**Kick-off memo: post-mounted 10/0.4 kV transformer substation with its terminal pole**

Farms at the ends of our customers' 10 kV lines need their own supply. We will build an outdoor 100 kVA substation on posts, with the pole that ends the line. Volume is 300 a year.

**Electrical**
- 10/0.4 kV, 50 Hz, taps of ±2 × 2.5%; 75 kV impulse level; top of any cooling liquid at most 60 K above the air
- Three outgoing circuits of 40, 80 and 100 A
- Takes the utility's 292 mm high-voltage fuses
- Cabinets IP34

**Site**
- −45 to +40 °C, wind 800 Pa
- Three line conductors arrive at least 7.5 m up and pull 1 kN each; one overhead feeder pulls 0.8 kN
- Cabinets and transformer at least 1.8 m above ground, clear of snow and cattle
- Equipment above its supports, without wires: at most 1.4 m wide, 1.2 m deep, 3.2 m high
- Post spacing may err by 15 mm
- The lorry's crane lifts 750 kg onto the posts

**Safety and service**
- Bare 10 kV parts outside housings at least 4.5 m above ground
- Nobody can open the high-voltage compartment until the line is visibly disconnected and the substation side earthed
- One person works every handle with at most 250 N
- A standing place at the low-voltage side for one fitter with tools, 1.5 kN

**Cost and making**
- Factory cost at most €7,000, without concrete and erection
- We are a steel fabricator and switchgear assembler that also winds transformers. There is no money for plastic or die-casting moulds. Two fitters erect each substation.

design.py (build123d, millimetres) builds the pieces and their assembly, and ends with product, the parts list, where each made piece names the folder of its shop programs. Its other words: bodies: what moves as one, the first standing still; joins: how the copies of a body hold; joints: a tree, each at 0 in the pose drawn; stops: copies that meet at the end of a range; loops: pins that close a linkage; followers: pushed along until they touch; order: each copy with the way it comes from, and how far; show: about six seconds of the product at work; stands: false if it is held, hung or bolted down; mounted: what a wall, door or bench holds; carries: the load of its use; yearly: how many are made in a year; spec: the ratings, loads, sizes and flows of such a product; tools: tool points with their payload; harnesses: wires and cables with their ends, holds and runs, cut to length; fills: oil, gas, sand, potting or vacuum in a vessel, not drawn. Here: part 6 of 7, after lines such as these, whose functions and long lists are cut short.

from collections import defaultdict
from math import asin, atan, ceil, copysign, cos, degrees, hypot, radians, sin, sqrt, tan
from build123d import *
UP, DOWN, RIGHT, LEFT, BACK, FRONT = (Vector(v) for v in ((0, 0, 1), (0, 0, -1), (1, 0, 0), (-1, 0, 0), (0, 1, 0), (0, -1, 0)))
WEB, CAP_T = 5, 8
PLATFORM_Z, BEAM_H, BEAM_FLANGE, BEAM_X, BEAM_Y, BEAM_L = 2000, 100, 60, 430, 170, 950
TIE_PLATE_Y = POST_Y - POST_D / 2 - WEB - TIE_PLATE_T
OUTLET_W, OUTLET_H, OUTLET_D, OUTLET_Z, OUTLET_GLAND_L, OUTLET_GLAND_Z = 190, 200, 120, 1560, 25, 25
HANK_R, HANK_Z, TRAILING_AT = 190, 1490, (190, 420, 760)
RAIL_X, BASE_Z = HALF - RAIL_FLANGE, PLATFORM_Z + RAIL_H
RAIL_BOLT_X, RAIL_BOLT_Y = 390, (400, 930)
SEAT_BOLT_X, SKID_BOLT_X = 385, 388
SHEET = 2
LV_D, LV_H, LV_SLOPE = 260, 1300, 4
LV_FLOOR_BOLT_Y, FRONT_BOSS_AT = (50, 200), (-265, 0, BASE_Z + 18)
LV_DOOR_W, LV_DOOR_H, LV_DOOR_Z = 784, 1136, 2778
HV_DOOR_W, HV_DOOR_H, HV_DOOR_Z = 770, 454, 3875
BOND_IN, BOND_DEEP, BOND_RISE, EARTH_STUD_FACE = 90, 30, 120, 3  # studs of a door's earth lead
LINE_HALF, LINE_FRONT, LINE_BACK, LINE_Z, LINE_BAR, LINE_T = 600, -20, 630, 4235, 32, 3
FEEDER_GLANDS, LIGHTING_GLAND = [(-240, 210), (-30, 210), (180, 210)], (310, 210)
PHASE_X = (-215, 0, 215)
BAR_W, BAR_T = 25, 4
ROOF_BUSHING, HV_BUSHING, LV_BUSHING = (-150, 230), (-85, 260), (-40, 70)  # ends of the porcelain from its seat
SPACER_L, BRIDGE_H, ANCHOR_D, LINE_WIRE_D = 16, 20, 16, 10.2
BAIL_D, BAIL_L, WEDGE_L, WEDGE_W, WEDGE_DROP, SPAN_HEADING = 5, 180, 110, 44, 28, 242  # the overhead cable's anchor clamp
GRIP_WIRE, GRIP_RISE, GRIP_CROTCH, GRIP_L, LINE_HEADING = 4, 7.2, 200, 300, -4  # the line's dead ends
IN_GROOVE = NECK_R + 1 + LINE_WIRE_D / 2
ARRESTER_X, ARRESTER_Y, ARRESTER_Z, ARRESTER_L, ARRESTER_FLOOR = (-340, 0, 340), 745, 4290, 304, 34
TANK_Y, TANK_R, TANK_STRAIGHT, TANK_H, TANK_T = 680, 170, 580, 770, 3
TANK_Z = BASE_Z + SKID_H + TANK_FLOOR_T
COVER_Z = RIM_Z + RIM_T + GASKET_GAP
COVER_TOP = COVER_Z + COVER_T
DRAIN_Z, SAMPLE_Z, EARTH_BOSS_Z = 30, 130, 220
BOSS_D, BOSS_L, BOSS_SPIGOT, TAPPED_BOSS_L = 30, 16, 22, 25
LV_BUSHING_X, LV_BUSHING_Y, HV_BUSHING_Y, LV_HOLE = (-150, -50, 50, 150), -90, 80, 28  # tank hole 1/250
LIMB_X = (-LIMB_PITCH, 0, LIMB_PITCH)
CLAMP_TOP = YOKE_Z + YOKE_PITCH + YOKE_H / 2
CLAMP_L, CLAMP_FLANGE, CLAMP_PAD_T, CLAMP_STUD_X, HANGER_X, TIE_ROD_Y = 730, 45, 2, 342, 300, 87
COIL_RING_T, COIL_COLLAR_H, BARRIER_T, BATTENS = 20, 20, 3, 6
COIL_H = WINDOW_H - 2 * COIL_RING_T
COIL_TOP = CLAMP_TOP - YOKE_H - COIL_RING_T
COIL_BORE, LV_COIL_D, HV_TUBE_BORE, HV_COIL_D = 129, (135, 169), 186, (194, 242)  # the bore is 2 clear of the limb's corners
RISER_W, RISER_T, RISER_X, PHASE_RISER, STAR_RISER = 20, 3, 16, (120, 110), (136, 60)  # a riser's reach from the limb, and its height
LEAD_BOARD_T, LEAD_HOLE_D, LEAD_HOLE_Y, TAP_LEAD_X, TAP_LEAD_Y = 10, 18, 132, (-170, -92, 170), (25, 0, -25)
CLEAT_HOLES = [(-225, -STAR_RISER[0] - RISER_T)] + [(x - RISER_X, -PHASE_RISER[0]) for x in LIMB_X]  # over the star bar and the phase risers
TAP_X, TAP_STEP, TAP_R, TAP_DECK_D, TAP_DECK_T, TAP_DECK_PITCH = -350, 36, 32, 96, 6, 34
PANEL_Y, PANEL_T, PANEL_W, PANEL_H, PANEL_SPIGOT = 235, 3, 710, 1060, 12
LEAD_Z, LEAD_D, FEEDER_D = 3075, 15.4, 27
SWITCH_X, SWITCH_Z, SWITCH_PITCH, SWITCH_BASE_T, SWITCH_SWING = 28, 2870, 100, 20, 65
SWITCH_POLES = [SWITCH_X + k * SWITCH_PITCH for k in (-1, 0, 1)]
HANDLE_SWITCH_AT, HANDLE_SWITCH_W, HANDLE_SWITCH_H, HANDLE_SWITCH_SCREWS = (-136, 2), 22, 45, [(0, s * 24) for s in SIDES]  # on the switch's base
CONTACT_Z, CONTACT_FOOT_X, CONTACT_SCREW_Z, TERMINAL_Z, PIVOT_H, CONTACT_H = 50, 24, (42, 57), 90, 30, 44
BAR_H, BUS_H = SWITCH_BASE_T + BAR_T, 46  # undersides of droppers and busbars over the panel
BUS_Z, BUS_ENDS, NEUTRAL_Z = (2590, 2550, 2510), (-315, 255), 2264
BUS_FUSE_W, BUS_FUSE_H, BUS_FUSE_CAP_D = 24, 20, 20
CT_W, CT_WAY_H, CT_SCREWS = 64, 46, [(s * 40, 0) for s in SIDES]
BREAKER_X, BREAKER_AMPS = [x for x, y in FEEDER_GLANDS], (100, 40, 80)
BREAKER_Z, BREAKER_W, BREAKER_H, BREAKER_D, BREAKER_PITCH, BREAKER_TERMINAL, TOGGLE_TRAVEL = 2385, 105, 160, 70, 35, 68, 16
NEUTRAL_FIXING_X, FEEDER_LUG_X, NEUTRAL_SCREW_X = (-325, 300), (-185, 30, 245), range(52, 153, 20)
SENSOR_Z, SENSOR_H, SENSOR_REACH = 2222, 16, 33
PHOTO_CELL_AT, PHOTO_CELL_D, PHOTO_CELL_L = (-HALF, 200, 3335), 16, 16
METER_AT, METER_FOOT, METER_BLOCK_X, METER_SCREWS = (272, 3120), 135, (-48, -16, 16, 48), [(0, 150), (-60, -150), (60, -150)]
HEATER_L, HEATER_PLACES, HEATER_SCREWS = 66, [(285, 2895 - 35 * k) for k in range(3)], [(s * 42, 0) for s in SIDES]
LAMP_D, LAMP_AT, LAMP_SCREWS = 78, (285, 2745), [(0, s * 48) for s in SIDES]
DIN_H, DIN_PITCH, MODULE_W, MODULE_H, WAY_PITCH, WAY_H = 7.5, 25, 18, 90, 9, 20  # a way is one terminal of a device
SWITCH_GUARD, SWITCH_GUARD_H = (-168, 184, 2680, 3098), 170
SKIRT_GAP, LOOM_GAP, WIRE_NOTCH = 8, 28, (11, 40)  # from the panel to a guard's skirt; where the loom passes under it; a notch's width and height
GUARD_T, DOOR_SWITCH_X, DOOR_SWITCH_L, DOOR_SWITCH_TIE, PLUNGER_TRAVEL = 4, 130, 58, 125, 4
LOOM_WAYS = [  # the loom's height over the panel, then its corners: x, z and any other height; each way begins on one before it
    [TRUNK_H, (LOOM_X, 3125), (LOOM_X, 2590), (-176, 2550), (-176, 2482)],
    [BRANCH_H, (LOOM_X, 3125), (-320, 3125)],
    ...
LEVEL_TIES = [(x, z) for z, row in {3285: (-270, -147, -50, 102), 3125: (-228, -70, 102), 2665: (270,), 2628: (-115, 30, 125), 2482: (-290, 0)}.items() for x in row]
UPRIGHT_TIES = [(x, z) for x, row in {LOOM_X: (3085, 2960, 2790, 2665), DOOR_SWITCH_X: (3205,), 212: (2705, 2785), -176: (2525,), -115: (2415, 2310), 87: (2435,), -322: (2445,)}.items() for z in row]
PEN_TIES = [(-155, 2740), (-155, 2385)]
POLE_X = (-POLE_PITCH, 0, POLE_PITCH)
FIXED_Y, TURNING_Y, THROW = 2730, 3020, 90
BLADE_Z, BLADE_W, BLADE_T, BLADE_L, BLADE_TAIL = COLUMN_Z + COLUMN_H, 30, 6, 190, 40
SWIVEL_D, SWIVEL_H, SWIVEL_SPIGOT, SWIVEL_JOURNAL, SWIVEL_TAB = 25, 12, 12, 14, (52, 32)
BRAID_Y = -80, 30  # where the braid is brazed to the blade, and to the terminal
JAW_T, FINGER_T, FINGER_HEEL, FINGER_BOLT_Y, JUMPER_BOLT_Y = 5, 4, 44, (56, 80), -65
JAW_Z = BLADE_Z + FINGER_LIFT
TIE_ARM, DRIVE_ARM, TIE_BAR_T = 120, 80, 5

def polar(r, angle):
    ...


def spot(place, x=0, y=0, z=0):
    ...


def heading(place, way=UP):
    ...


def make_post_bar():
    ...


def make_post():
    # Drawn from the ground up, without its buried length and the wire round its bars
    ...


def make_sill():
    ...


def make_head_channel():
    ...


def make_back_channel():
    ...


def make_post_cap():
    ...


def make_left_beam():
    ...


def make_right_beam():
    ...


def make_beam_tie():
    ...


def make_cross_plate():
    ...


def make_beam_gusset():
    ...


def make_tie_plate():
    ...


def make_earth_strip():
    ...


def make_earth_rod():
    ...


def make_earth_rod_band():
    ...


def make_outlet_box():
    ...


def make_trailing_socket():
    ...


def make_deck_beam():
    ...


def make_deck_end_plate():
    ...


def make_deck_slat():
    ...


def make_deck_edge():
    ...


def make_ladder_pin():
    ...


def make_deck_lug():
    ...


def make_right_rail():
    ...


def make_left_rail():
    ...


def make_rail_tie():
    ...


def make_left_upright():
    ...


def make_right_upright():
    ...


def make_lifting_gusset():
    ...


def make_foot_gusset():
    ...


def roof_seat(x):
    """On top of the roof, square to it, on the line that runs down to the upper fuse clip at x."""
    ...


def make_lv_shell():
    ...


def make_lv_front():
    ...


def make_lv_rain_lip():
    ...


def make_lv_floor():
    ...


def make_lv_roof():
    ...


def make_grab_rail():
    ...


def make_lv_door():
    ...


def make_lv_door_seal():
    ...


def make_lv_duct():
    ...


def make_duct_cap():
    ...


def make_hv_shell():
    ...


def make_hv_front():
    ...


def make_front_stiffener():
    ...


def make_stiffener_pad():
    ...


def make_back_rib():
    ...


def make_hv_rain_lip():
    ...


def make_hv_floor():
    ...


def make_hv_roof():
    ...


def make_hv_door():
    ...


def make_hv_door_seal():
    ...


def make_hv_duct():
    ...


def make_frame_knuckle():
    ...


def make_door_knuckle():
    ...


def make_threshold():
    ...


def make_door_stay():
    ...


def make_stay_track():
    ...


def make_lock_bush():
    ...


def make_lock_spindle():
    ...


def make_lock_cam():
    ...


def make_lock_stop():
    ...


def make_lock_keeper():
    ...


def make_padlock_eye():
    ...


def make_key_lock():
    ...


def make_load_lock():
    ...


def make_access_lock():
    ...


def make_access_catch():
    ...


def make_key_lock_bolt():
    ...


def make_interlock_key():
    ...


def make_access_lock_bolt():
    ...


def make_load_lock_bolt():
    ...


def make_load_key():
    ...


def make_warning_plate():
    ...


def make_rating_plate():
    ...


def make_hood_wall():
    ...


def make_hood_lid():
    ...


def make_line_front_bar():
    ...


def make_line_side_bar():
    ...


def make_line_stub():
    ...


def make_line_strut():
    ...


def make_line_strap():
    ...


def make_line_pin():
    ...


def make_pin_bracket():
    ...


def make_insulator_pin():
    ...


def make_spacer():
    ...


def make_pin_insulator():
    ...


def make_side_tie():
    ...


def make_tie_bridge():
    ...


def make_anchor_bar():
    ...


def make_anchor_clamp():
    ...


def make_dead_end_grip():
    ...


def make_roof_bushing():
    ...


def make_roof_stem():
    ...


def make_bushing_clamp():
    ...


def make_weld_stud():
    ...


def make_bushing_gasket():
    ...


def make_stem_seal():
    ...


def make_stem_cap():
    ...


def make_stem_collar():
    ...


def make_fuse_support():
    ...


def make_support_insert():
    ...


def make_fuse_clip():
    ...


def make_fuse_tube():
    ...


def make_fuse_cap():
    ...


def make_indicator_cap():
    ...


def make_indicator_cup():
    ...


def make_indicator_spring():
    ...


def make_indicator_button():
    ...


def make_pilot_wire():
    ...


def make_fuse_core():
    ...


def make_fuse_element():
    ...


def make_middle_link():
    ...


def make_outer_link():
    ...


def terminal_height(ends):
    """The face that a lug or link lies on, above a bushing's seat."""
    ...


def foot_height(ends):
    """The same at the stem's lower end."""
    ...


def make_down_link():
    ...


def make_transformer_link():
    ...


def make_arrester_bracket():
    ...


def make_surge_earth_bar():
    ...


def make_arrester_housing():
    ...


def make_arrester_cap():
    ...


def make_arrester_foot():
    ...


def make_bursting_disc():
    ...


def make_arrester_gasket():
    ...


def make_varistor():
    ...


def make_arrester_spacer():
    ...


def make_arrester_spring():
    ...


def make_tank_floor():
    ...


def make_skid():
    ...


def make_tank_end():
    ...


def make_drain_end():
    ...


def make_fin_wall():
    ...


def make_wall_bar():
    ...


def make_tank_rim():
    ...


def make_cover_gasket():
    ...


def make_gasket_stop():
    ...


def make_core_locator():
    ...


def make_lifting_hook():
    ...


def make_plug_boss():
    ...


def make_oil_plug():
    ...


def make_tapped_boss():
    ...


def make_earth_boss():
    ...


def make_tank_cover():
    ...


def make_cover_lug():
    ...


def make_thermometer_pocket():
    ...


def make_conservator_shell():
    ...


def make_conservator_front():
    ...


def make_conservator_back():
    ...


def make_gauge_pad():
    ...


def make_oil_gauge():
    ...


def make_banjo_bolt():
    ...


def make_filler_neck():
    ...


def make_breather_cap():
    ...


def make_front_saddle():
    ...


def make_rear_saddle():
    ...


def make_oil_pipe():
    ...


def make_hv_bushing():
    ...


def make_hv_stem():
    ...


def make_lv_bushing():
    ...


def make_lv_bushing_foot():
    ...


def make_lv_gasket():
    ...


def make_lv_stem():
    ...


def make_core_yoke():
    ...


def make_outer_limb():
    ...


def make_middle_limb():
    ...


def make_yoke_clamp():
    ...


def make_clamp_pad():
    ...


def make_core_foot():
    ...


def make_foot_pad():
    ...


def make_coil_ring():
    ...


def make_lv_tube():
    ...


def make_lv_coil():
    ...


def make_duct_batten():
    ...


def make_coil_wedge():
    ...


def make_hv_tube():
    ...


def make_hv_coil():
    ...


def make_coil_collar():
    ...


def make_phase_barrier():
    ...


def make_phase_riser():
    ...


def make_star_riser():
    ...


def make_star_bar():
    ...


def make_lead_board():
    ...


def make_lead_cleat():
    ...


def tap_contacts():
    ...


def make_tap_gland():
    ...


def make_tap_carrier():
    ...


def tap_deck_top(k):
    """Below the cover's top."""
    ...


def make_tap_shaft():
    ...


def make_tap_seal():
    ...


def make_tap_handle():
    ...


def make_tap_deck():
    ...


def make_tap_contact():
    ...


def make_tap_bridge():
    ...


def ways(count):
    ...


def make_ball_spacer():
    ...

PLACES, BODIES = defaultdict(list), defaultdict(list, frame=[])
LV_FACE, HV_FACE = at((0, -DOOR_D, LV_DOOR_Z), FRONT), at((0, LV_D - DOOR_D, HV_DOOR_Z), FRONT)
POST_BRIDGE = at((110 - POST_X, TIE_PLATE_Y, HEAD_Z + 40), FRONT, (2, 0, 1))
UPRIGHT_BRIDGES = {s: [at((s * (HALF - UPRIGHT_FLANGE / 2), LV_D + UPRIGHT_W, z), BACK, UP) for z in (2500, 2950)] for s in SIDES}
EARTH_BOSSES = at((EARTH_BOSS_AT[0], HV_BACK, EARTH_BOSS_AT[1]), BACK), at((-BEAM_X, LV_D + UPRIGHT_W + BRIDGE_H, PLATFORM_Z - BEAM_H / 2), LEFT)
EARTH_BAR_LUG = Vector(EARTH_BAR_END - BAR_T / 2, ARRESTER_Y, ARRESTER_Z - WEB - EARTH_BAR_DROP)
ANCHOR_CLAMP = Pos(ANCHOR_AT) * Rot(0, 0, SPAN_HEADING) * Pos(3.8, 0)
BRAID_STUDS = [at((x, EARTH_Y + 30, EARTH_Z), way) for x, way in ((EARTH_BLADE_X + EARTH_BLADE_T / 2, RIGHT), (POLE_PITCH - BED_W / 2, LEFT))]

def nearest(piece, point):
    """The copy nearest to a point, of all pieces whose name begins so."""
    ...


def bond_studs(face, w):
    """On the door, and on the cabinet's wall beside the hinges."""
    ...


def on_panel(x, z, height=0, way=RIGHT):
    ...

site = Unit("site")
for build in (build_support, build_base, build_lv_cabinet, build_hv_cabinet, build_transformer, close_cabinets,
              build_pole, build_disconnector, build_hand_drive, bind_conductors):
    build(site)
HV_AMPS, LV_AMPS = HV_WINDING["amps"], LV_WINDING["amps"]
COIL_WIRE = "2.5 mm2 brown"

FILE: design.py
COIL_LEADS = [((-3, -2), 132), ((-3, 1), 268), ((-2, -1), 122), ((3, -1), 140)]  # the way in which the lug lies, and the length from the cleat
LINE_WIRE, LINE_SPAN, LINE_SLOPE = "35 mm2 grey", Vector(5000, 0, -80), 0.15
CORES = [("L1", "brown"), ("L2", "black"), ("L3", "grey"), ("PEN", "blue")]
OUTER_DROP = [(660, 3680, 8310), (560, 3380, 8130), (400, 3110, 7935)]
MIDDLE_DROP = [(-40, 3650, 9400), (-35, 3520, 8900), (-20, 3340, 8370), (0, 3110, 7955)]
JUMPER_LENGTHS, JUMPER_SAG = (3605, 3465, 3605), [(600, 2250, 7400), (585, 1950, 6860), (550, 1450, 6160), (515, 1020, 5570), (485, 600, 5100)]
PEN_TIE_H, PEN_BENDS = 9, [(LEAD_Z, 35), (2880, 9), (2650, 27), (2470, 27)]  # z, and height over the panel
BREAKOUT_GAP = 20
TERMINAL_MARKS = {"Earth fault relay": ("- 12 14", "S1 S2 11"), "Thermal relay": ("- 98 97 -", "1 2 5 6"), "Lighting contactor": ("2 4 6 A2", "1 3 5 A1"),
                  "Photo relay": ("B1 B2 -", "14 N L"), "Service socket": ("", "PE N L"), "Live block": ("4 - -", "1 2 3"), "Neutral block": ("4 5 6", "1 2 3"),
                  "Control fuse": ("- 2", "- 1"), "Control switch": ("3 1", "- 2"), "Screw fuse": ("2 -", "- 1"), "LV arrester": ("PE -", "L -"),
                  "Trip timer": ("15 A1", "A2 18"), "Trip fuse": ("- 2", "- 1"), "Lighting terminals": ("1 2 3", "")}  # above, below


def lug(stud, d, seat, out, axis, **more):
    return {"on": nearest(stud, seat), "by": f"ring M{d}", "at": seat, "out": out, "row": axis, **more}


def bound(k, along=FRONT):
    return {"by": f"Side tie-{k + 1}", "at": spot(PLACES["Side tie"][k], IN_GROOVE), "along": along}


def tied(bridge, along, d=FEEDER_D):
    return {"tie": nearest("Tie bridge", bridge.position), "at": spot(bridge, z=BRIDGE_H + d / 2), "along": along}


def gripped(gland_piece, seat, way):
    return {"by": nearest(gland_piece, seat), "at": Vector(seat) + way * 9, "along": way}


def measured(places, first, *rest, slack=1.02):
    """A run through ends, holds and points; each free length is that of the straight lines through its points, times the slack."""
    run, line = [first], [Vector(places[first]["at"])]
    for item in rest:
        line.append(Vector(places[item]["at"] if isinstance(item, str) else item))
        if isinstance(item, str):
            run += [ceil(slack * sum((b - a).length for a, b in zip(line, line[1:]))), *line[1:-1], item]
            line = line[-1:]
    return run


def dressed(places, *run, slack=1):
    """A stiff wire that the fitter bends to shape."""
    return {"via": measured(places, *run, slack=slack), "dressed": True}


def sideways(k, points):
    """The points of the right-hand phase, for phase k."""
    return [((k - 1) * x, y, z) for x, y, z in points]


def line_conductor(k):
    """The grip takes the span's pull; the slack tail is tied to the insulator and drops to the swivel terminal."""
    phase, grip = "ABC"[k], PLACES["Dead end grip"][k]
    holds = {name: {"by": f"Dead end grip-{k + 1}", "at": spot(grip, GRIP_CROTCH + x), "along": heading(grip, LEFT)} for name, x in (("tip", GRIP_L - 10), ("crotch", 10))}
    holds["pin"] = bound(3 + k, FRONT + UP * LINE_SLOPE)
    tab = spot(PLACES["Swivel terminal"][k], 0, SWIVEL_TAB[0] + TIE_BAR_T / 2, SWIVEL_TAB[1])
    ends = {"line": {"by": "open", "at": spot(grip, *LINE_SPAN), "out": heading(grip, LEFT)}, "terminal": lug("Bolt", 10, tab, UP, BACK)}
    drop, places = MIDDLE_DROP if k == 1 else sideways(k, OUTER_DROP), {**ends, **holds}
    return {"name": f"Line {phase}", "ends": ends, "holds": holds,
            "runs": [measured(places, "line", "tip", "crotch", "pin", slack=1), measured(places, "pin", *drop, "terminal", slack=0.995)],
            "wires": [[f"Line {phase}", "line.1", "terminal.1", LINE_WIRE, HV_AMPS]]}


def blade_braid(k):
    """It lies in a level loop on the side to which the blade opens."""
    phase = "ABC"[k]
    ends = {name: {"on": f"{piece}-{k + 1}", "by": "solder", "at": spot(PLACES[piece][k], BLADE_W / 2, y, t / 2), "out": RIGHT}
            for name, piece, y, t in zip(("blade", "terminal"), ("Main blade", "Swivel terminal"), BRAID_Y, (BLADE_T, TIE_BAR_T))}
    return {"name": f"Blade braid {phase}", "ends": ends, "runs": [["terminal", 190, "blade"]],
            "wires": [[f"Line {phase}", "terminal.1", "blade.1", "25 mm2 flex grey", HV_AMPS]]}


def jumper(k):
    """It ends in half a turn round the roof insulator's neck, which takes its pull off the bushing."""
    phase, seat, neck = "ABC"[k], roof_seat(PHASE_X[k]), PLACES["Side tie"][k]
    jaw = Vector(POLE_X[k], FIXED_Y + JUMPER_BOLT_Y, JAW_Z + JAW_T)
    stem_seat = spot(seat, z=terminal_height(ROOF_BUSHING))
    cap = Vector(ARRESTER_X[k], ARRESTER_Y, ARRESTER_Z + ARRESTER_L + 2 * ARRESTER_FLOOR)
    ends = {"jaw": lug("Bolt", 10, jaw, Vector(k - 1, -1).normalized(), UP), "stem": lug("Roof stem", 12, stem_seat, FRONT, heading(seat)),
            "tee": lug("Roof stem", 12, stem_seat, BACK, heading(seat)), "arrester": lug("Flange bolt", 10, cap, FRONT, UP)}
    holds = {"hook": bound(6 + k), "roof": bound(k)}
    places = {**ends, **holds}
    turn = [spot(neck, x) + FRONT * y for x, y in (polar(IN_GROOVE + 6, a) for a in range(30, 181, 30))]
    return {"name": f"Jumper {phase}", "ends": ends, "holds": holds,
            "runs": [measured(places, "jaw", "hook", slack=1.06), ["hook", JUMPER_LENGTHS[k], *sideways(k, JUMPER_SAG), "roof"],
                     measured(places, "roof", *turn, turn[-1] + BACK * 70, "stem", slack=0.94), measured(places, "tee", "arrester", slack=0.95)],
            "wires": [[f"HV {phase}", "jaw.1", "stem.1", LINE_WIRE, HV_AMPS], [f"HV {phase}", "tee.1", "arrester.1", LINE_WIRE]]}

def transformer_lead(k):
    """Lead 0 is the neutral, which is tied down the panel. They are sleeved out of doors; the lugs in the cabinet are narrow-palm ones, 95-8."""
    (net, colour), x = CORES[k - 1], LV_BUSHING_X[k]
    seat = (SWITCH_POLES[k - 1] + CONTACT_FOOT_X, PANEL_Y - BAR_H, SWITCH_Z + TERMINAL_Z) if k else (x, PANEL_Y - BAR_T, NEUTRAL_Z)
    ends = {"stem": lug("LV stem", 12, (x, TANK_Y + LV_BUSHING_Y, COVER_TOP + terminal_height(LV_BUSHING)), FRONT, UP),
            "panel": lug("Contact bolt", 8, seat, UP, FRONT, mm2=95, fitted_in_place=True)}
    ties = {} if k else {f"tie {n}": {"tie": "Panel-1", "after": "Panel-1", "at": on_panel(*p, PEN_TIE_H).position, "along": DOWN} for n, p in enumerate(PEN_TIES, 1)}
    holds = {"gland": gripped("Lead gland", (x, LV_D, LEAD_Z), BACK), **ties}
    bends = [on_panel(PEN_TIES[0][0], z, height).position for z, height in PEN_BENDS]
    inside = ["gland", 140, "panel"] if k else dressed({**ends, **holds}, "gland", *bends[:2], "tie 1", *bends[2:], "tie 2", "panel", slack=0.97)
    return {"name": f"Transformer lead {net}", "after": "@tank", "ends": ends, "holds": holds,
            "runs": [{"via": ["stem", 316, "gland"], "cover": "sleeve"}, inside],
            "wires": [[net, "stem.1", "panel.1", f"95 mm2 {colour}", LV_AMPS]]}


def feeder(k, name, far, holds, way):
    """A four-core cable from a breaker and, through its sensor, the neutral bar; the feeders share the full load as their breakers are rated."""
    (x, y), amps = FEEDER_GLANDS[k], round(LV_AMPS * BREAKER_AMPS[k] / sum(BREAKER_AMPS))
    gland_piece, d, mm2 = ("Lead gland", LEAD_D, 10) if k == 1 else ("Feeder gland", FEEDER_D, 35)
    seats = [(x + n * BREAKER_PITCH, PANEL_Y - BAR_H, BREAKER_Z - BREAKER_TERMINAL) for n in (-1, 0, 1)]
    seats.append((FEEDER_LUG_X[k], PANEL_Y - BAR_T, NEUTRAL_Z))
    cores = [(core if core == "PEN" else f"{name} {core}", str(n + 1), core, colour) for n, (core, colour) in enumerate(CORES)]
    ends = {"crutch": {"by": "strip", "at": (x, y, BASE_Z + 30), "along": UP}, "far": far,
            **{core: lug("Contact bolt", 8, seat, DOWN, FRONT, fitted_in_place=True) for (core, _), seat in zip(CORES, seats)}}
    under_sensor = spot(PLACES["Neutral sensor"][k], 0, -SENSOR_H - 10, SENSOR_REACH)
    return {"name": name, "after": "@tank", "ends": ends,
            "holds": {"gland": gripped(gland_piece, (x, y, BASE_Z), DOWN), **holds},
            "runs": [["crutch", 39, "gland", *way, "far"], *[["crutch", length, core] for length, (core, _) in zip((163, 157, 163), CORES)],
                     dressed(ends, "crutch", (x, y, BASE_Z + 52), under_sensor, "PEN", slack=0.86)],
            "wires": [[net, f"crutch.{pin}", f"{core}.1", f"{mm2} mm2 {colour}", amps] for net, pin, core, colour in cores],
            "cables": [{"kind": f"4x{mm2} cable", "d": d, "from": "crutch", "to": "far", "cores": [[net, pin, pin, colour, amps] for net, pin, _, colour in cores]}]}


def feeders():
    ground_end = {"by": "open", "at": (-2370, 1400, 20), "out": (2, -1, 0.5)}
    box_end = {"on": "Outlet box-1", "by": "lead", "at": (0, TIE_PLATE_Y - OUTLET_GLAND_Z, OUTLET_Z + OUTLET_H / 2 + OUTLET_GLAND_L), "out": UP}
    span_end = {"by": "open", "at": (-1450, -2550, 4800), "out": (4, 7, -1)}
    riser = {"low": tied(UPRIGHT_BRIDGES[1][0], UP), "high": tied(UPRIGHT_BRIDGES[1][1], UP),
             "anchor": {"by": "Anchor clamp-1", "at": spot(ANCHOR_CLAMP, BAIL_L + WEDGE_L / 2, 0, -WEDGE_DROP), "along": heading(ANCHOR_CLAMP, RIGHT)},
             "frame": {"tie": "Line front bar-1", "at": (360, LINE_FRONT - FEEDER_D / 2, LINE_Z + LINE_BAR / 2), "along": (-1, 0, 3)}}
    return [feeder(0, "Ground cable", ground_end, {"post": tied(POST_BRIDGE, heading(POST_BRIDGE, LEFT))},
                   [800, (-220, 260, 1800), (-170, 420, 1560), "post", 2720, (-480, 500, 1300), (-1400, 950, 560)]),
            feeder(1, "Outlet cable", box_end, {}, [550]),
            feeder(2, "Overhead cable", span_end, riser,
                   [860, (260, 290, 1940), (330, 380, 2100), "low", 452, "high", 1420, (440, 350, 3220), (450, 110, 3570), (420, -50, 3980),
                    "frame", 760, (315, -45, 4360), (215, 90, 4470), (80, 140, 4535), (-25, 85, 4565), "anchor", 2900, (-420, -680, 4575)])]


def extension_lead():
    """It hangs over the outlet box in a hank of three turns."""
    start = Vector(0, TIE_PLATE_Y - OUTLET_GLAND_Z, OUTLET_Z - OUTLET_H / 2 - OUTLET_GLAND_L)
    holds, way = {}, []
    for n, length in enumerate((760, 1150, 1250)):
        y, name = start.Y - 30 - 25 * n, f"turn {n + 1}"
        holds[name] = {"by": "tape", "on": "Outlet box-1", "at": (0, y, OUTLET_Z + OUTLET_H / 2 + 5), "along": RIGHT}  # it only hangs there
        way += [length, *[(x, y, HANK_Z + z) for x, z in (polar(HANK_R, a) for a in range(30 if n else -120, -240, -30))], name]
    return {"name": "Extension lead",
            "ends": {"box": {"on": "Outlet box-1", "by": "lead", "at": start, "out": DOWN},
                     "socket": {"on": "Trailing socket-1", "by": "lead", "at": TRAILING_AT, "out": UP}},
            "holds": holds,
            "runs": [["box", *way, 1020, (HANK_R, TRAILING_AT[1], HANK_Z), "socket"]],
            "cables": [{"kind": "3x1.5 white cable", "d": 9, "from": "box", "to": "socket", "amps": 10}]}


def terminals(copy, seat, out, row, marks, by="ferrule"):
    """A row of ways about a seat; a dash stands for one that isn't used."""
    pins = {mark: Vector(seat) + row * u for mark, u in zip(marks.split(), ways(len(marks.split()))) if mark != "-"}
    return {"on": copy, "by": by, "at": sum(pins.values(), Vector()) / len(pins), "out": out, "row": row, "pins": pins}


def copies_of(piece):
    return [(f"{piece}-{k + 1}", place) for k, place in enumerate(PLACES[piece])]


def panel_ends():
    ends = {}
    for device, rows in TERMINAL_MARKS.items():
        for copy, place in copies_of(device):
            for s, side, marks in zip((1, -1), ("above", "below"), rows):
                if marks:
                    ends[f"{copy} {side}"] = terminals(copy, spot(place, 0, s * MODULE_H / 2, WAY_H), UP * s, RIGHT, marks)
    for copy, place in copies_of("Current transformer"):
        ends[copy] = terminals(copy, spot(place, CT_W / 2, 0, CT_WAY_H), RIGHT, UP, "S1 S2 E")  # E is the second screw of S2
    for copy, place in copies_of("Neutral sensor"):
        ends[copy] = terminals(copy, spot(place, 0, -SENSOR_H / 2, 6), DOWN, RIGHT, "S1 S2", "lead")
    for copy, place in copies_of("Heater"):
        ends[copy] = terminals(copy, spot(place, -HEATER_L / 2, 0, 14), LEFT, UP, "1 2", "lead")
    for amps, x in zip(BREAKER_AMPS, BREAKER_X):
        ends[f"trip {amps}"] = terminals(f"Breaker {amps}-1", on_panel(x - BREAKER_W / 2, BREAKER_Z, WAY_H).position, LEFT, UP, "C1 C2")
    for phase, x, marks in zip("ABCN", METER_BLOCK_X, ("1 2 3", "4 5 6", "7 8 9", "- 10 -")):
        ends[f"meter {phase}"] = terminals("Meter-1", spot(on_panel(*METER_AT), x, -METER_FOOT, WAY_H), DOWN, RIGHT, marks)
    ends["lamp"] = terminals("Lamp-1", spot(on_panel(*LAMP_AT), -LAMP_D / 2, 0, WAY_H), LEFT, UP, "L N", "lead")
    ends["door"] = terminals("Door switch-1", spot(PLACES["Door switch"][0], 0, DOOR_SWITCH_L, -10), BACK, RIGHT, "21 22")
    ends["cell"] = terminals("Photo cell-1", Vector(PHOTO_CELL_AT) + RIGHT * PHOTO_CELL_L, RIGHT, UP, "1 2", "lead")
    ends["handle"] = terminals("Handle switch-1", spot(PLACES["Handle switch"][0], -HANDLE_SWITCH_W / 2, 0, WAY_H), LEFT, UP, "13 14 21 22")
    for copy, place in copies_of("Bus fuse") + copies_of("Meter fuse"):
        ends[copy] = terminals(copy, spot(place, BUS_FUSE_W / 2, 0, BUS_FUSE_H / 2), heading(place, RIGHT), UP, "2")
    for k, x in enumerate(NEUTRAL_SCREW_X):
        ends[f"neutral {k + 1}"] = lug("Screw", 5, on_panel(x, NEUTRAL_Z, BAR_T).position, UP, FRONT)
    return ends


def panel_circuits():
    """Net, wire, amps, and the terminals that the wire loops through."""
    live, neutral, trip, warm = "1.5 mm2 brown", "1.5 mm2 blue", "1.5 mm2 red", "1.5 mm2 silicone white"
    relays, breakers = [f"Earth fault relay-{k}" for k in (1, 2, 3)], [f"Breaker {amps}-1" for amps in BREAKER_AMPS]
    rows = []
    for k, ((net, colour), relay, unit) in enumerate(zip(CORES, relays, breakers), 1):
        rows += [(f"Auxiliary {net}", f"6 mm2 {colour}", 16, f"Bus fuse-{k}.2", f"Screw fuse-{k}.1", f"LV arrester-{k}.L"),
                 (f"Lighting {net}", f"2.5 mm2 {colour}", 10, f"Screw fuse-{k}.2", f"Lighting contactor-1.{2 * k - 1}"),
                 (f"Street lights {net}", f"2.5 mm2 {colour}", 10, f"Lighting contactor-1.{2 * k}", f"Lighting terminals-1.{k}"),
                 (f"Meter volts {net}", f"2.5 mm2 {colour}", 0.1, f"Meter fuse-{k}.2", f"Meter-1.{3 * k - 1}"),
                 (f"Metering {net}", f"2.5 mm2 {colour}", 5, f"Current transformer-{k}.S1", f"Meter-1.{3 * k - 2}"),
                 ("PEN", "2.5 mm2 black", 5, f"Current transformer-{k}.S2", f"Meter-1.{3 * k}"),
                 *[(f"Sensor {k} {s}", "1 mm2 white", 1, f"Neutral sensor-{k}.{s}", f"{relay}.{s}") for s in ("S1", "S2")],
                 (f"Trip {k}", trip, 0.5, f"{relay}.11", f"{unit}.C1")]
    for k, (there, back) in zip((4, 5), ("12", "56")):
        rows += [(f"Overload {there}", "2.5 mm2 violet", 5, f"Current transformer-{k}.S1", f"Thermal relay-1.{there}"),
                 ("PEN", "2.5 mm2 black", 5, f"Current transformer-{k}.S2", f"Thermal relay-1.{back}")]
    return rows + [
        ("PEN", "6 mm2 green-yellow", 0, "neutral 3.1", *[f"LV arrester-{k}.PE" for k in (3, 2, 1)]),
        ("PEN", "2.5 mm2 green-yellow", 0, "neutral 1.1", *[f"Current transformer-{k}.E" for k in (4, 1, 2, 3, 5)]),
        ("PEN", "1.5 mm2 green-yellow", 0, "neutral 2.1", "Service socket-1.PE"),
        ("PEN", "2.5 mm2 blue", 6, "neutral 4.1", "Neutral block-1.1"),
        ("PEN", "2.5 mm2 blue", 0.1, "neutral 5.1", "Meter-1.10"),
        ("PEN", neutral, 0.5, "neutral 6.1", *[f"{unit}.C2" for unit in breakers[::-1]]),
        *[("PEN", neutral, amps, f"Neutral block-1.{k}", load) for k, (load, amps) in enumerate(
            (("Lamp-1.N", 0.1), ("Heater-3.2", 0.1), ("Service socket-1.N", 6), ("Photo relay-1.N", 0.1), ("Lighting contactor-1.A2", 0.1)), 2)],
        ("Auxiliary L2", "6 mm2 black", 6, "LV arrester-2.L", "Control fuse-1.1"),
        ("Auxiliary L3", "6 mm2 grey", 0.5, "LV arrester-3.L", "Trip fuse-1.1"),
        ("Control", live, 6, "Control fuse-1.2", "Live block-1.1"),
        ("Control", live, 0.3, "Live block-1.2", *[f"Control switch-{k}.1" for k in (3, 2, 1)]),
        ("Control", live, 6, "Live block-1.3", "Service socket-1.L"),
        ("Control", live, 0.1, "Live block-1.4", "Photo relay-1.L"),
        ("Trip supply", live, 0.5, "Trip fuse-1.2", "Thermal relay-1.97", *[f"{relay}.14" for relay in relays[::-1]], "Trip timer-1.15", "Door switch-1.21"),
        ("Trip supply", live, 0.5, "Trip fuse-1.2", "Handle switch-1.21"),
        ("Door open", trip, 0.1, "Door switch-1.22", "Trip timer-1.A1"),
        ("PEN", neutral, 0.1, "Photo relay-1.N", "Trip timer-1.A2"),
        ("Trip all", trip, 0.5, "Handle switch-1.22", "Trip timer-1.18", "Thermal relay-1.98", *[f"{relay}.12" for relay in relays[::-1]]),
        *[(f"Cell {k}", "0.75 mm2 white", 0, f"Photo cell-1.{k}", f"Photo relay-1.B{k}") for k in (1, 2)],
        ("Dusk", trip, 0.1, "Photo relay-1.14", "Control switch-1.3"),
        ("Lights wanted", trip, 0.1, "Control switch-1.2", "Handle switch-1.13"),
        ("Lighting coil", trip, 0.1, "Handle switch-1.14", "Lighting contactor-1.A1"),
        ("Lamp", trip, 0.1, "Control switch-3.2", "Lamp-1.L"),
        *[(f"Heating {k}", warm, 0.1, source, f"Heater-{k}.1") for k, source in enumerate(("Control switch-2.2", "Heater-1.2", "Heater-2.2"), 1)]]


def wires_of(ends, circuits):
    named = {f"{end['on']}.{pin}": f"{name}.{pin}" for name, end in ends.items() for pin in end.get("pins", ())}
    return [[net, named.get(a, a), named.get(b, b), wire, amps] for net, wire, amps, *stops in circuits for a, b in zip(stops, stops[1:])]


def station(lines, point):
    """The place on a set of polylines that is nearest to a point: how far off, which line, how far along it, where, and which way it runs there."""
    found = []
    for k, line in enumerate(lines):
        run = 0
        for a, b in zip(line, line[1:]):
            way, length = (b - a).normalized(), (b - a).length
            along = min(max((point - a).dot(way), 0), length)
            found.append((round((a + way * along - point).length, 3), k, run + along, a + way * along, way))
            run += length
    return min(found, key=lambda place: place[:3])


def loom(lines, ends, ties):
    """Holds and runs of a laced loom along polylines, with a breakout beside each end and where a line leaves another."""
    holds, stations, runs = {}, defaultdict(list), []

    def hold(kind, point, among=None, **more):
        _, k, along, place, way = station(lines[:among], point)
        name = next((name for there, name in stations[k] if abs(there - along) < BREAKOUT_GAP and name.startswith(kind)), None)
        if not name:
            name = f"{kind} {len(holds) + 1}"
            holds[name] = {**more, "at": place, "along": way}
            stations[k].append((along, name))
        return name

    for k, line in enumerate(lines[1:], 1):
        stations[k].append((0, hold("breakout", line[0], k)))
    for point, words in ties:
        hold("tie", point, **words)
    for name, end in ends.items():
        runs.append([hold("breakout", Vector(end["at"]) + end["out"] * 30), name])
    for k, line in enumerate(lines):
        corners = [(station([line], p)[2], p) for p in line[1:-1]]
        row = sorted(stations[k])
        for (start, a), (finish, b) in zip(row, row[1:]):
            runs.append([a, *[p for along, p in corners if start < along < finish], b])
    for run in list(runs):
        onward = [other for other in runs if other[0] == run[-1]]
        if run[-1].startswith("breakout") and len(onward) == 1:  # a line runs out into its last end
            run[-1:] = [holds.pop(run[-1])["at"], *onward[0][1:]]
            runs.remove(onward[0])
    return {"ends": ends, "holds": holds, "runs": [measured({**ends, **holds}, *run, slack=1.02 if run[-1] in ends else 0.99) for run in runs]}


def panel_loom():
    """Its ties are threaded through the bare panel."""
    ends = panel_ends()
    lines = [[on_panel(x, z, *(other or [height])).position for x, z, *other in way] for height, *way in LOOM_WAYS]
    ties = [(on_panel(*p).position, {"tie": "Panel-1", "after": "Panel-1"}) for p in LEVEL_TIES + UPRIGHT_TIES]
    laid = loom(lines, ends, ties)
    laid["holds"]["ledge"] = {"tie": "Door switch bracket-1", "at": spot(PLACES["Door switch"][0], 0, DOOR_SWITCH_TIE, -4), "along": BACK}
    laid["runs"] = [measured({**ends, **laid["holds"]}, run[0], "ledge", "door", slack=1) if run[-1] == "door" else run for run in laid["runs"]]
    notch = on_panel(SWITCH_GUARD[0] - GUARD_T, SWITCH_Z + HANDLE_SWITCH_AT[1], LOOM_GAP).position
    laid["runs"] = [measured({**ends, **laid["holds"]}, run[0], notch, "handle", slack=1) if run[-1] == "handle" else run for run in laid["runs"]]
    return {"name": "Panel loom", "after": "Door switch-1", **laid, "wires": wires_of(ends, panel_circuits())}


def bond(name, a, b, way, wire, **more):
    return {"name": name, "ends": {"a": a, "b": b}, "runs": [["a", *way, "b"]], "wires": [["PE", "a.1", "b.1", f"{wire} green-yellow"]], **more}


def braid(name, studs, outs, length, mm2):
    ends = [lug("Earth stud", 6, spot(stud, z=EARTH_STUD_FACE), out, heading(stud)) for stud, out in zip(studs, outs)]
    return bond(name, *ends, [length], f"{mm2} mm2 flex")


def earth_bonds():
    """The neutral bar and the tank go to the rails, whose bolts bond them to the platform and its two earth conductors."""
    bar = lug("Contact bolt", 8, on_panel(NEUTRAL_FIXING_X[0], NEUTRAL_Z, BAR_T).position, DOWN, FRONT)
    floor = lug("Bolt", 10, (-SEAT_BOLT_X, LV_FLOOR_BOLT_Y[0], BASE_Z + SHEET), Vector(1, 2, 0).normalized(), UP)
    tank = lug("Bolt", 12, (-TANK_STRAIGHT / 2 - TANK_R - TAPPED_BOSS_L, TANK_Y, TANK_Z + EARTH_BOSS_Z), Vector(0, 1, -1).normalized(), LEFT)
    rail = lug("Flange bolt", 12, (-RAIL_BOLT_X, RAIL_BOLT_Y[1], PLATFORM_Z + WEB), Vector(-1, -1, 0).normalized(), UP)
    yoke = {"on": "Core yoke-2", "by": "solder", "at": (HANGER_X, TANK_Y, CLAMP_TOP), "out": UP}  # to a copper tab between the laminations
    hanger = lug("Stud", 12, in_tank(HANGER_X, -TIE_ROD_Y, CLAMP_TOP), RIGHT, UP, on=nearest("Stud", in_tank(HANGER_X, -TIE_ROD_Y, COVER_Z)))
    return [braid("LV door bond", bond_studs(LV_FACE, LV_DOOR_W), (DOWN, UP), 355, 6), braid("HV door bond", bond_studs(HV_FACE, HV_DOOR_W), (DOWN, UP), 315, 6),
            braid("Earth blade bond", BRAID_STUDS, (DOWN, DOWN), 310, 25), bond("Core bond", yoke, hanger, [125], "6 mm2", after="@cover"),
            bond("Neutral bond", bar, floor, [245], "25 mm2", after="@tank"), bond("Tank bond", tank, rail, [505], "25 mm2", after="@tank")]


def surge_earth():
    """From the arresters' bar to the high-voltage cabinet, and on down the left upright to the platform."""
    cabinet, platform = (spot(place, z=TAPPED_BOSS_L) for place in EARTH_BOSSES)
    ends = {"bar": lug("Bolt", 10, EARTH_BAR_LUG, DOWN, LEFT), "in": lug("Bolt", 12, cabinet, UP, BACK),
            "on": lug("Bolt", 12, cabinet, DOWN, BACK), "platform": lug("Bolt", 12, platform, UP, LEFT)}
    holds = {name: tied(bridge, DOWN, LINE_WIRE_D) for name, bridge in zip(("low", "high"), UPRIGHT_BRIDGES[-1])}
    return {"name": "Surge earth", "after": "@hood", "ends": ends, "holds": holds,
            "runs": [["bar", 695, "in"], ["on", 710, "high", 452, "low", 565, "platform"]],
            "wires": [["PE", f"{a}.1", f"{b}.1", "35 mm2 green-yellow"] for a, b in (("bar", "in"), ("on", "platform"))]}


def in_tank(x, y, z):
    return Vector(x, TANK_Y + y, z)


def stem_foot(piece, x, y, ends, out):
    return lug(piece, 12, in_tank(x, y, COVER_TOP + foot_height(ends)), Vector(out).normalized(), DOWN)


def coil_end(k, angle, drop, onward=UP, **more):
    """Where leads leave a high-voltage coil: at an angle round its limb, so far below its top."""
    radial = Vector(polar(1, angle))
    return {"on": f"HV coil-{k + 1}", "by": "solder", "at": in_tank(LIMB_X[k], 0, COIL_TOP - COIL_COLLAR_H - drop) + radial * HV_COIL_D[1] / 2, "out": (radial + onward * 2).normalized(), **more}


def lashed(x):
    """A high-voltage lead is taped into its hole in the lead board."""
    return {"by": "tape", "on": "Lead board-1", "at": in_tank(x, LEAD_HOLE_Y, CLAMP_TOP + LEAD_BOARD_T / 2), "along": UP}


def lv_coil_lead(k):
    """Lead 0 comes from the star bar; lead 1 passes behind its bushing."""
    (net, colour), (x, y) = CORES[k - 1], CLEAT_HOLES[k]
    bar, (_, height) = (f"Phase riser-{k}", PHASE_RISER) if k else ("Star bar-1", STAR_RISER)
    out, length = COIL_LEADS[k]
    ends = {"bar": {"on": bar, "by": "weld", "at": in_tank(x, y, COIL_TOP + height), "out": UP},
            "stem": {**stem_foot("LV stem", LV_BUSHING_X[k], LV_BUSHING_Y, LV_BUSHING, out), "fitted_in_place": True}}
    holds = {"cleat": {"by": "Lead cleat-1", "at": in_tank(x, y, CLAMP_TOP + LEAD_BOARD_T / 2), "along": UP}}
    return {"name": f"Coil lead {net}", "after": "@cover", "ends": ends, "holds": holds,
            "runs": [[*measured({**ends, **holds}, "bar", "cleat", slack=0.97), length, "stem"]],
            "wires": [[net, "bar.1", "stem.1", f"95 mm2 flex {colour}", LV_AMPS]]}


def hv_coil_lead(k):
    phase, x = "ABC"[k], LIMB_X[k]
    ends = {"coil": coil_end(k, 90, 30), "stem": stem_foot("HV stem", PHASE_X[k], HV_BUSHING_Y, HV_BUSHING, (k - 1, 1))}
    way = [in_tank(x, LEAD_HOLE_Y + 8, COIL_TOP), in_tank(x, LEAD_HOLE_Y, CLAMP_TOP + LEAD_BOARD_T)]
    return {"name": f"Coil lead {phase}", "after": "@cover", "ends": ends, "runs": [measured(ends, "coil", *way, "stem", slack=0.96)],
            "wires": [[f"Fused {phase}", "coil.1", "stem.1", "6 mm2 brown", HV_AMPS]]}


def star_link(k):
    ends = {"a": coil_end(k, 65, COIL_H - 60, RIGHT), "b": coil_end(k + 1, 115, COIL_H - 60, LEFT)}
    bow = (ends["a"]["at"] + ends["b"]["at"]) / 2 + BACK * 15
    return {"name": f"Star link {k + 1}", "after": "@cover", "ends": ends, "runs": [measured(ends, "a", bow, "b", slack=1)],
            "wires": [["HV star", "a.1", "b.1", COIL_WIRE, HV_AMPS]]}


def tap_leads(k):
    """The coil is parted in the middle. Odd taps end its upper half, even ones begin the lower, and the bridge joins two neighbours."""
    phase, deck, x, y, level = "ABC"[k], 2 - k, TAP_LEAD_X[k], TAP_LEAD_Y[k], CLAMP_TOP + LEAD_BOARD_T + 6
    centre = in_tank(TAP_X, 0, COVER_TOP + tap_deck_top(deck) - TAP_DECK_T - 4)
    ends = {"coil": coil_end(k, 90 - copysign(35, x - LIMB_X[k]), COIL_H / 2 - COIL_COLLAR_H, row=RIGHT, pitch=4)}
    holds = {"binding": {"by": "tape", "on": "Lead board-1", "at": in_tank(min(x, 60) - 36, y + 10, level), "along": (-2, -1, 0)},
             "board": lashed(x), "fan": {"at": centre + Vector(90, y / 2), "along": LEFT}}
    arch = [in_tank(x, LEAD_HOLE_Y, level + 28), in_tank(x, y + 42, level + 6)]
    runs = [{**dressed({**ends, **holds}, "coil", in_tank(x, LEAD_HOLE_Y, COIL_TOP - 130), "board", slack=0.98), "cover": "brown tape"},
            {**dressed(holds, "board", *arch, "binding", slack=0.88), "cover": "brown tape"},
            {"via": measured(holds, "binding", "fan", slack=1.04), "cover": "brown tape"}]
    for tap, p in enumerate(tap_contacts(), 1):
        radial = Vector(p).normalized()
        ends[f"tap {tap}"] = {"on": f"Tap contact-{6 * deck + tap}", "by": "solder", "at": centre + radial * (TAP_R + 3), "out": (radial + RIGHT).normalized()}
        runs.append(measured({**ends, **holds}, "fan", centre + radial * (TAP_R + 12) + RIGHT * 18, f"tap {tap}"))
    return {"name": f"Tap leads {phase}", "after": "@cover", "ends": ends, "holds": holds, "runs": runs,
            "wires": [[f"Tap {phase}{tap}", f"coil.{tap}", f"tap {tap}.1", COIL_WIRE, HV_AMPS] for tap in range(1, 7)]}


HARNESSES = [*map(line_conductor, range(3)), *map(blade_braid, range(3)), *map(jumper, range(3)), *map(transformer_lead, range(4)), *feeders(), extension_lead(),
             panel_loom(), *earth_bonds(), surge_earth(), *map(lv_coil_lead, range(4)), *map(hv_coil_lead, range(3)), *map(star_link, range(2)), *map(tap_leads, range(3))]


def copies(piece, shape):
    return [place * shape for place in PLACES[piece]]


if __name__ == "__main__":
    assembly = Compound(children=[
        *copies("Post", make_post()),  # Post
        *copies("Post bar", make_post_bar()),  # Post bar
        *copies("Sill", make_sill()),  # Sill
        *copies("Head channel", make_head_channel()),  # Head channel
        *copies("Back channel", make_back_channel()),  # Back channel
        *copies("Post cap", make_post_cap()),  # Post cap
        *copies("Left beam", make_left_beam()),  # Left beam
        *copies("Right beam", make_right_beam()),  # Right beam
        *copies("Beam tie", make_beam_tie()),  # Beam tie
        *copies("Cross plate", make_cross_plate()),  # Cross plate
        *copies("Beam gusset", make_beam_gusset()),  # Beam gusset
        *copies("Tie plate", make_tie_plate()),  # Tie plate
        *copies("Earth strip", make_earth_strip()),  # Earth strip
        *copies("Earth rod", make_earth_rod()),  # Earth rod
        *copies("Earth rod band", make_earth_rod_band()),  # Earth rod band
        *copies("Outlet box", make_outlet_box()),  # Outlet box
        *copies("Trailing socket", make_trailing_socket()),  # Trailing socket
        *copies("Deck beam", make_deck_beam()),  # Deck beam
        *copies("Deck end plate", make_deck_end_plate()),  # Deck end plate
        *copies("Deck slat", make_deck_slat()),  # Deck slat
        *copies("Deck edge", make_deck_edge()),  # Deck edge
        *copies("Ladder pin", make_ladder_pin()),  # Ladder pin
        *copies("Deck lug", make_deck_lug()),  # Deck lug
        *copies("Right rail", make_right_rail()),  # Right rail
        *copies("Left rail", make_left_rail()),  # Left rail
        *copies("Rail tie", make_rail_tie()),  # Rail tie
        *copies("Left upright", make_left_upright()),  # Left upright
        *copies("Right upright", make_right_upright()),  # Right upright
        *copies("Lifting gusset", make_lifting_gusset()),  # Lifting gusset
        *copies("Foot gusset", make_foot_gusset()),  # Foot gusset
        *copies("LV shell", make_lv_shell()),  # LV shell
        *copies("LV front", make_lv_front()),  # LV front
        *copies("LV rain lip", make_lv_rain_lip()),  # LV rain lip
        *copies("LV floor", make_lv_floor()),  # LV floor
        *copies("LV roof", make_lv_roof()),  # LV roof
        *copies("Grab rail", make_grab_rail()),  # Grab rail
        *copies("LV door", make_lv_door()),  # LV door
        *copies("LV door seal", make_lv_door_seal()),  # LV door seal
        *copies("LV duct", make_lv_duct()),  # LV duct
        *copies("Duct cap", make_duct_cap()),  # Duct cap
        *copies("HV shell", make_hv_shell()),  # HV shell
        *copies("HV front", make_hv_front()),  # HV front
        *copies("Front stiffener", make_front_stiffener()),  # Front stiffener
        *copies("Stiffener pad", make_stiffener_pad()),  # Stiffener pad
        *copies("Back rib", make_back_rib()),  # Back rib
        *copies("HV rain lip", make_hv_rain_lip()),  # HV rain lip
        *copies("HV floor", make_hv_floor()),  # HV floor
        *copies("HV roof", make_hv_roof()),  # HV roof
        *copies("HV door", make_hv_door()),  # HV door
        *copies("HV door seal", make_hv_door_seal()),  # HV door seal
        *copies("HV duct", make_hv_duct()),  # HV duct
        *copies("Frame knuckle", make_frame_knuckle()),  # Frame knuckle
        *copies("Door knuckle", make_door_knuckle()),  # Door knuckle
        *copies("Threshold", make_threshold()),  # Threshold
        *copies("Door stay", make_door_stay()),  # Door stay
        *copies("Stay track", make_stay_track()),  # Stay track
        *copies("Lock bush", make_lock_bush()),  # Lock bush
        *copies("Lock spindle", make_lock_spindle()),  # Lock spindle
        *copies("Lock cam", make_lock_cam()),  # Lock cam
        *copies("Lock stop", make_lock_stop()),  # Lock stop
        *copies("Lock keeper", make_lock_keeper()),  # Lock keeper
        *copies("Padlock eye", make_padlock_eye()),  # Padlock eye
        *copies("Key lock", make_key_lock()),  # Key lock
        *copies("Key lock bolt", make_key_lock_bolt()),  # Key lock bolt
        *copies("Interlock key", make_interlock_key()),  # Interlock key
        *copies("Access lock", make_access_lock()),  # Access lock
        *copies("Access lock bolt", make_access_lock_bolt()),  # Access lock bolt
        *copies("Access catch", make_access_catch()),  # Access catch
        *copies("Load lock", make_load_lock()),  # Load lock
        *copies("Load lock bolt", make_load_lock_bolt()),  # Load lock bolt
        *copies("Load key", make_load_key()),  # Load key
        *copies("Warning plate", make_warning_plate()),  # Warning plate
        *copies("Rating plate", make_rating_plate()),  # Rating plate
        *copies("Hood wall", make_hood_wall()),  # Hood wall
        *copies("Hood lid", make_hood_lid()),  # Hood lid
        *copies("Line front bar", make_line_front_bar()),  # Line front bar
        *copies("Line side bar", make_line_side_bar()),  # Line side bar
        *copies("Line stub", make_line_stub()),  # Line stub
        *copies("Line strut", make_line_strut()),  # Line strut
        *copies("Line strap", make_line_strap()),  # Line strap
        *copies("Line pin", make_line_pin()),  # Line pin
        *copies("Pin bracket", make_pin_bracket()),  # Pin bracket
        *copies("Insulator pin", make_insulator_pin()),  # Insulator pin
        *copies("Spacer", make_spacer()),  # Spacer
        *copies("Ball spacer", make_ball_spacer()),  # Ball spacer
        *copies("Pin insulator", make_pin_insulator()),  # Pin insulator
        *copies("Side tie", make_side_tie()),  # Side tie
        *copies("Dead end grip", make_dead_end_grip()),  # Dead end grip
        *copies("Tie bridge", make_tie_bridge()),  # Tie bridge
        *copies("Anchor bar", make_anchor_bar()),  # Anchor bar
        *copies("Anchor clamp", make_anchor_clamp()),  # Anchor clamp
        *copies("Roof bushing", make_roof_bushing()),  # Roof bushing
        *copies("Roof stem", make_roof_stem()),  # Roof stem
        *copies("Bushing clamp", make_bushing_clamp()),  # Bushing clamp
        *copies("Weld stud", make_weld_stud()),  # Weld stud
        *copies("Bushing gasket", make_bushing_gasket()),  # Bushing gasket
        *copies("Stem seal", make_stem_seal()),  # Stem seal
        *copies("Stem cap", make_stem_cap()),  # Stem cap
        *copies("Stem collar", make_stem_collar()),  # Stem collar
        *copies("Fuse support", make_fuse_support()),  # Fuse support
        *copies("Support insert", make_support_insert()),  # Support insert
        *copies("Fuse clip", make_fuse_clip()),  # Fuse clip
        *copies("Fuse tube", make_fuse_tube()),  # Fuse tube
        *copies("Fuse cap", make_fuse_cap()),  # Fuse cap
        *copies("Indicator cap", make_indicator_cap()),  # Indicator cap
        *copies("Indicator cup", make_indicator_cup()),  # Indicator cup
        *copies("Indicator spring", make_indicator_spring()),  # Indicator spring
        *copies("Indicator button", make_indicator_button()),  # Indicator button
        *copies("Pilot wire", make_pilot_wire()),  # Pilot wire
        *copies("Fuse element", make_fuse_element()),  # Fuse element
        *copies("Fuse core", make_fuse_core()),  # Fuse core
        *copies("Middle link", make_middle_link()),  # Middle link
        *copies("Outer link", make_outer_link()),  # Outer link
        *copies("Down link", make_down_link()),  # Down link
        *copies("Transformer link", make_transformer_link()),  # Transformer link
        *copies("Arrester bracket", make_arrester_bracket()),  # Arrester bracket
        *copies("Arrester housing", make_arrester_housing()),  # Arrester housing
        *copies("Arrester cap", make_arrester_cap()),  # Arrester cap
        *copies("Arrester foot", make_arrester_foot()),  # Arrester foot
        *copies("Bursting disc", make_bursting_disc()),  # Bursting disc
        *copies("Arrester gasket", make_arrester_gasket()),  # Arrester gasket
        *copies("Surge earth bar", make_surge_earth_bar()),  # Surge earth bar
        *copies("Varistor", make_varistor()),  # Varistor
        *copies("Arrester spacer", make_arrester_spacer()),  # Arrester spacer
        *copies("Arrester spring", make_arrester_spring()),  # Arrester spring
        *copies("Tank floor", make_tank_floor()),  # Tank floor
        *copies("Skid", make_skid()),  # Skid
        *copies("Tank end", make_tank_end()),  # Tank end
        *copies("Drain end", make_drain_end()),  # Drain end
        *copies("Fin wall", make_fin_wall()),  # Fin wall
        *copies("Wall bar", make_wall_bar()),  # Wall bar
        *copies("Tank rim", make_tank_rim()),  # Tank rim
        *copies("Cover gasket", make_cover_gasket()),  # Cover gasket
        *copies("Gasket stop", make_gasket_stop()),  # Gasket stop
        *copies("Core locator", make_core_locator()),  # Core locator
        *copies("Lifting hook", make_lifting_hook()),  # Lifting hook
        *copies("Plug boss", make_plug_boss()),  # Plug boss
        *copies("Oil plug", make_oil_plug()),  # Oil plug
        *copies("Tapped boss", make_tapped_boss()),  # Tapped boss
        *copies("Earth boss", make_earth_boss()),  # Earth boss
        *copies("Tank cover", make_tank_cover()),  # Tank cover
        *copies("Cover lug", make_cover_lug()),  # Cover lug
        *copies("Thermometer pocket", make_thermometer_pocket()),  # Thermometer pocket
        *copies("Conservator shell", make_conservator_shell()),  # Conservator shell
        *copies("Conservator front", make_conservator_front()),  # Conservator front
        *copies("Conservator back", make_conservator_back()),  # Conservator back
        *copies("Gauge pad", make_gauge_pad()),  # Gauge pad
        *copies("Oil gauge", make_oil_gauge()),  # Oil gauge

        *copies("Banjo bolt", make_banjo_bolt()),  # Banjo bolt
        *copies("Filler neck", make_filler_neck()),  # Filler neck
        *copies("Breather cap", make_breather_cap()),  # Breather cap
        *copies("Front saddle", make_front_saddle()),  # Front saddle
        *copies("Rear saddle", make_rear_saddle()),  # Rear saddle
        *copies("Oil pipe", make_oil_pipe()),  # Oil pipe
        *copies("HV bushing", make_hv_bushing()),  # HV bushing
        *copies("HV stem", make_hv_stem()),  # HV stem
        *copies("LV bushing", make_lv_bushing()),  # LV bushing
        *copies("LV bushing foot", make_lv_bushing_foot()),  # LV bushing foot
        *copies("LV gasket", make_lv_gasket()),  # LV gasket
        *copies("LV stem", make_lv_stem()),  # LV stem
        *copies("Core yoke", make_core_yoke()),  # Core yoke
        *copies("Outer limb", make_outer_limb()),  # Outer limb
        *copies("Middle limb", make_middle_limb()),  # Middle limb
        *copies("Yoke clamp", make_yoke_clamp()),  # Yoke clamp
        *copies("Clamp pad", make_clamp_pad()),  # Clamp pad
        *copies("Core foot", make_core_foot()),  # Core foot
        *copies("Foot pad", make_foot_pad()),  # Foot pad
        *copies("Coil ring", make_coil_ring()),  # Coil ring
        *copies("LV tube", make_lv_tube()),  # LV tube
        *copies("LV coil", make_lv_coil()),  # LV coil
        *copies("Duct batten", make_duct_batten()),  # Duct batten
        *copies("Coil wedge", make_coil_wedge()),  # Coil wedge
        *copies("HV tube", make_hv_tube()),  # HV tube
        *copies("HV coil", make_hv_coil()),  # HV coil
        *copies("Coil collar", make_coil_collar()),  # Coil collar
        *copies("Phase barrier", make_phase_barrier()),  # Phase barrier
        *copies("Phase riser", make_phase_riser()),  # Phase riser
        *copies("Star riser", make_star_riser()),  # Star riser
        *copies("Star bar", make_star_bar()),  # Star bar
        *copies("Lead board", make_lead_board()),  # Lead board
        *copies("Lead cleat", make_lead_cleat()),  # Lead cleat
        *copies("Tap gland", make_tap_gland()),  # Tap gland
        *copies("Tap carrier", make_tap_carrier()),  # Tap carrier
        *copies("Tap shaft", make_tap_shaft()),  # Tap shaft
        *copies("Tap seal", make_tap_seal()),  # Tap seal
        *copies("Tap handle", make_tap_handle()),  # Tap handle
        *copies("Tap deck", make_tap_deck()),  # Tap deck
        *copies("Tap contact", make_tap_contact()),  # Tap contact
        *copies("Tap bridge", make_tap_bridge()),  # Tap bridge
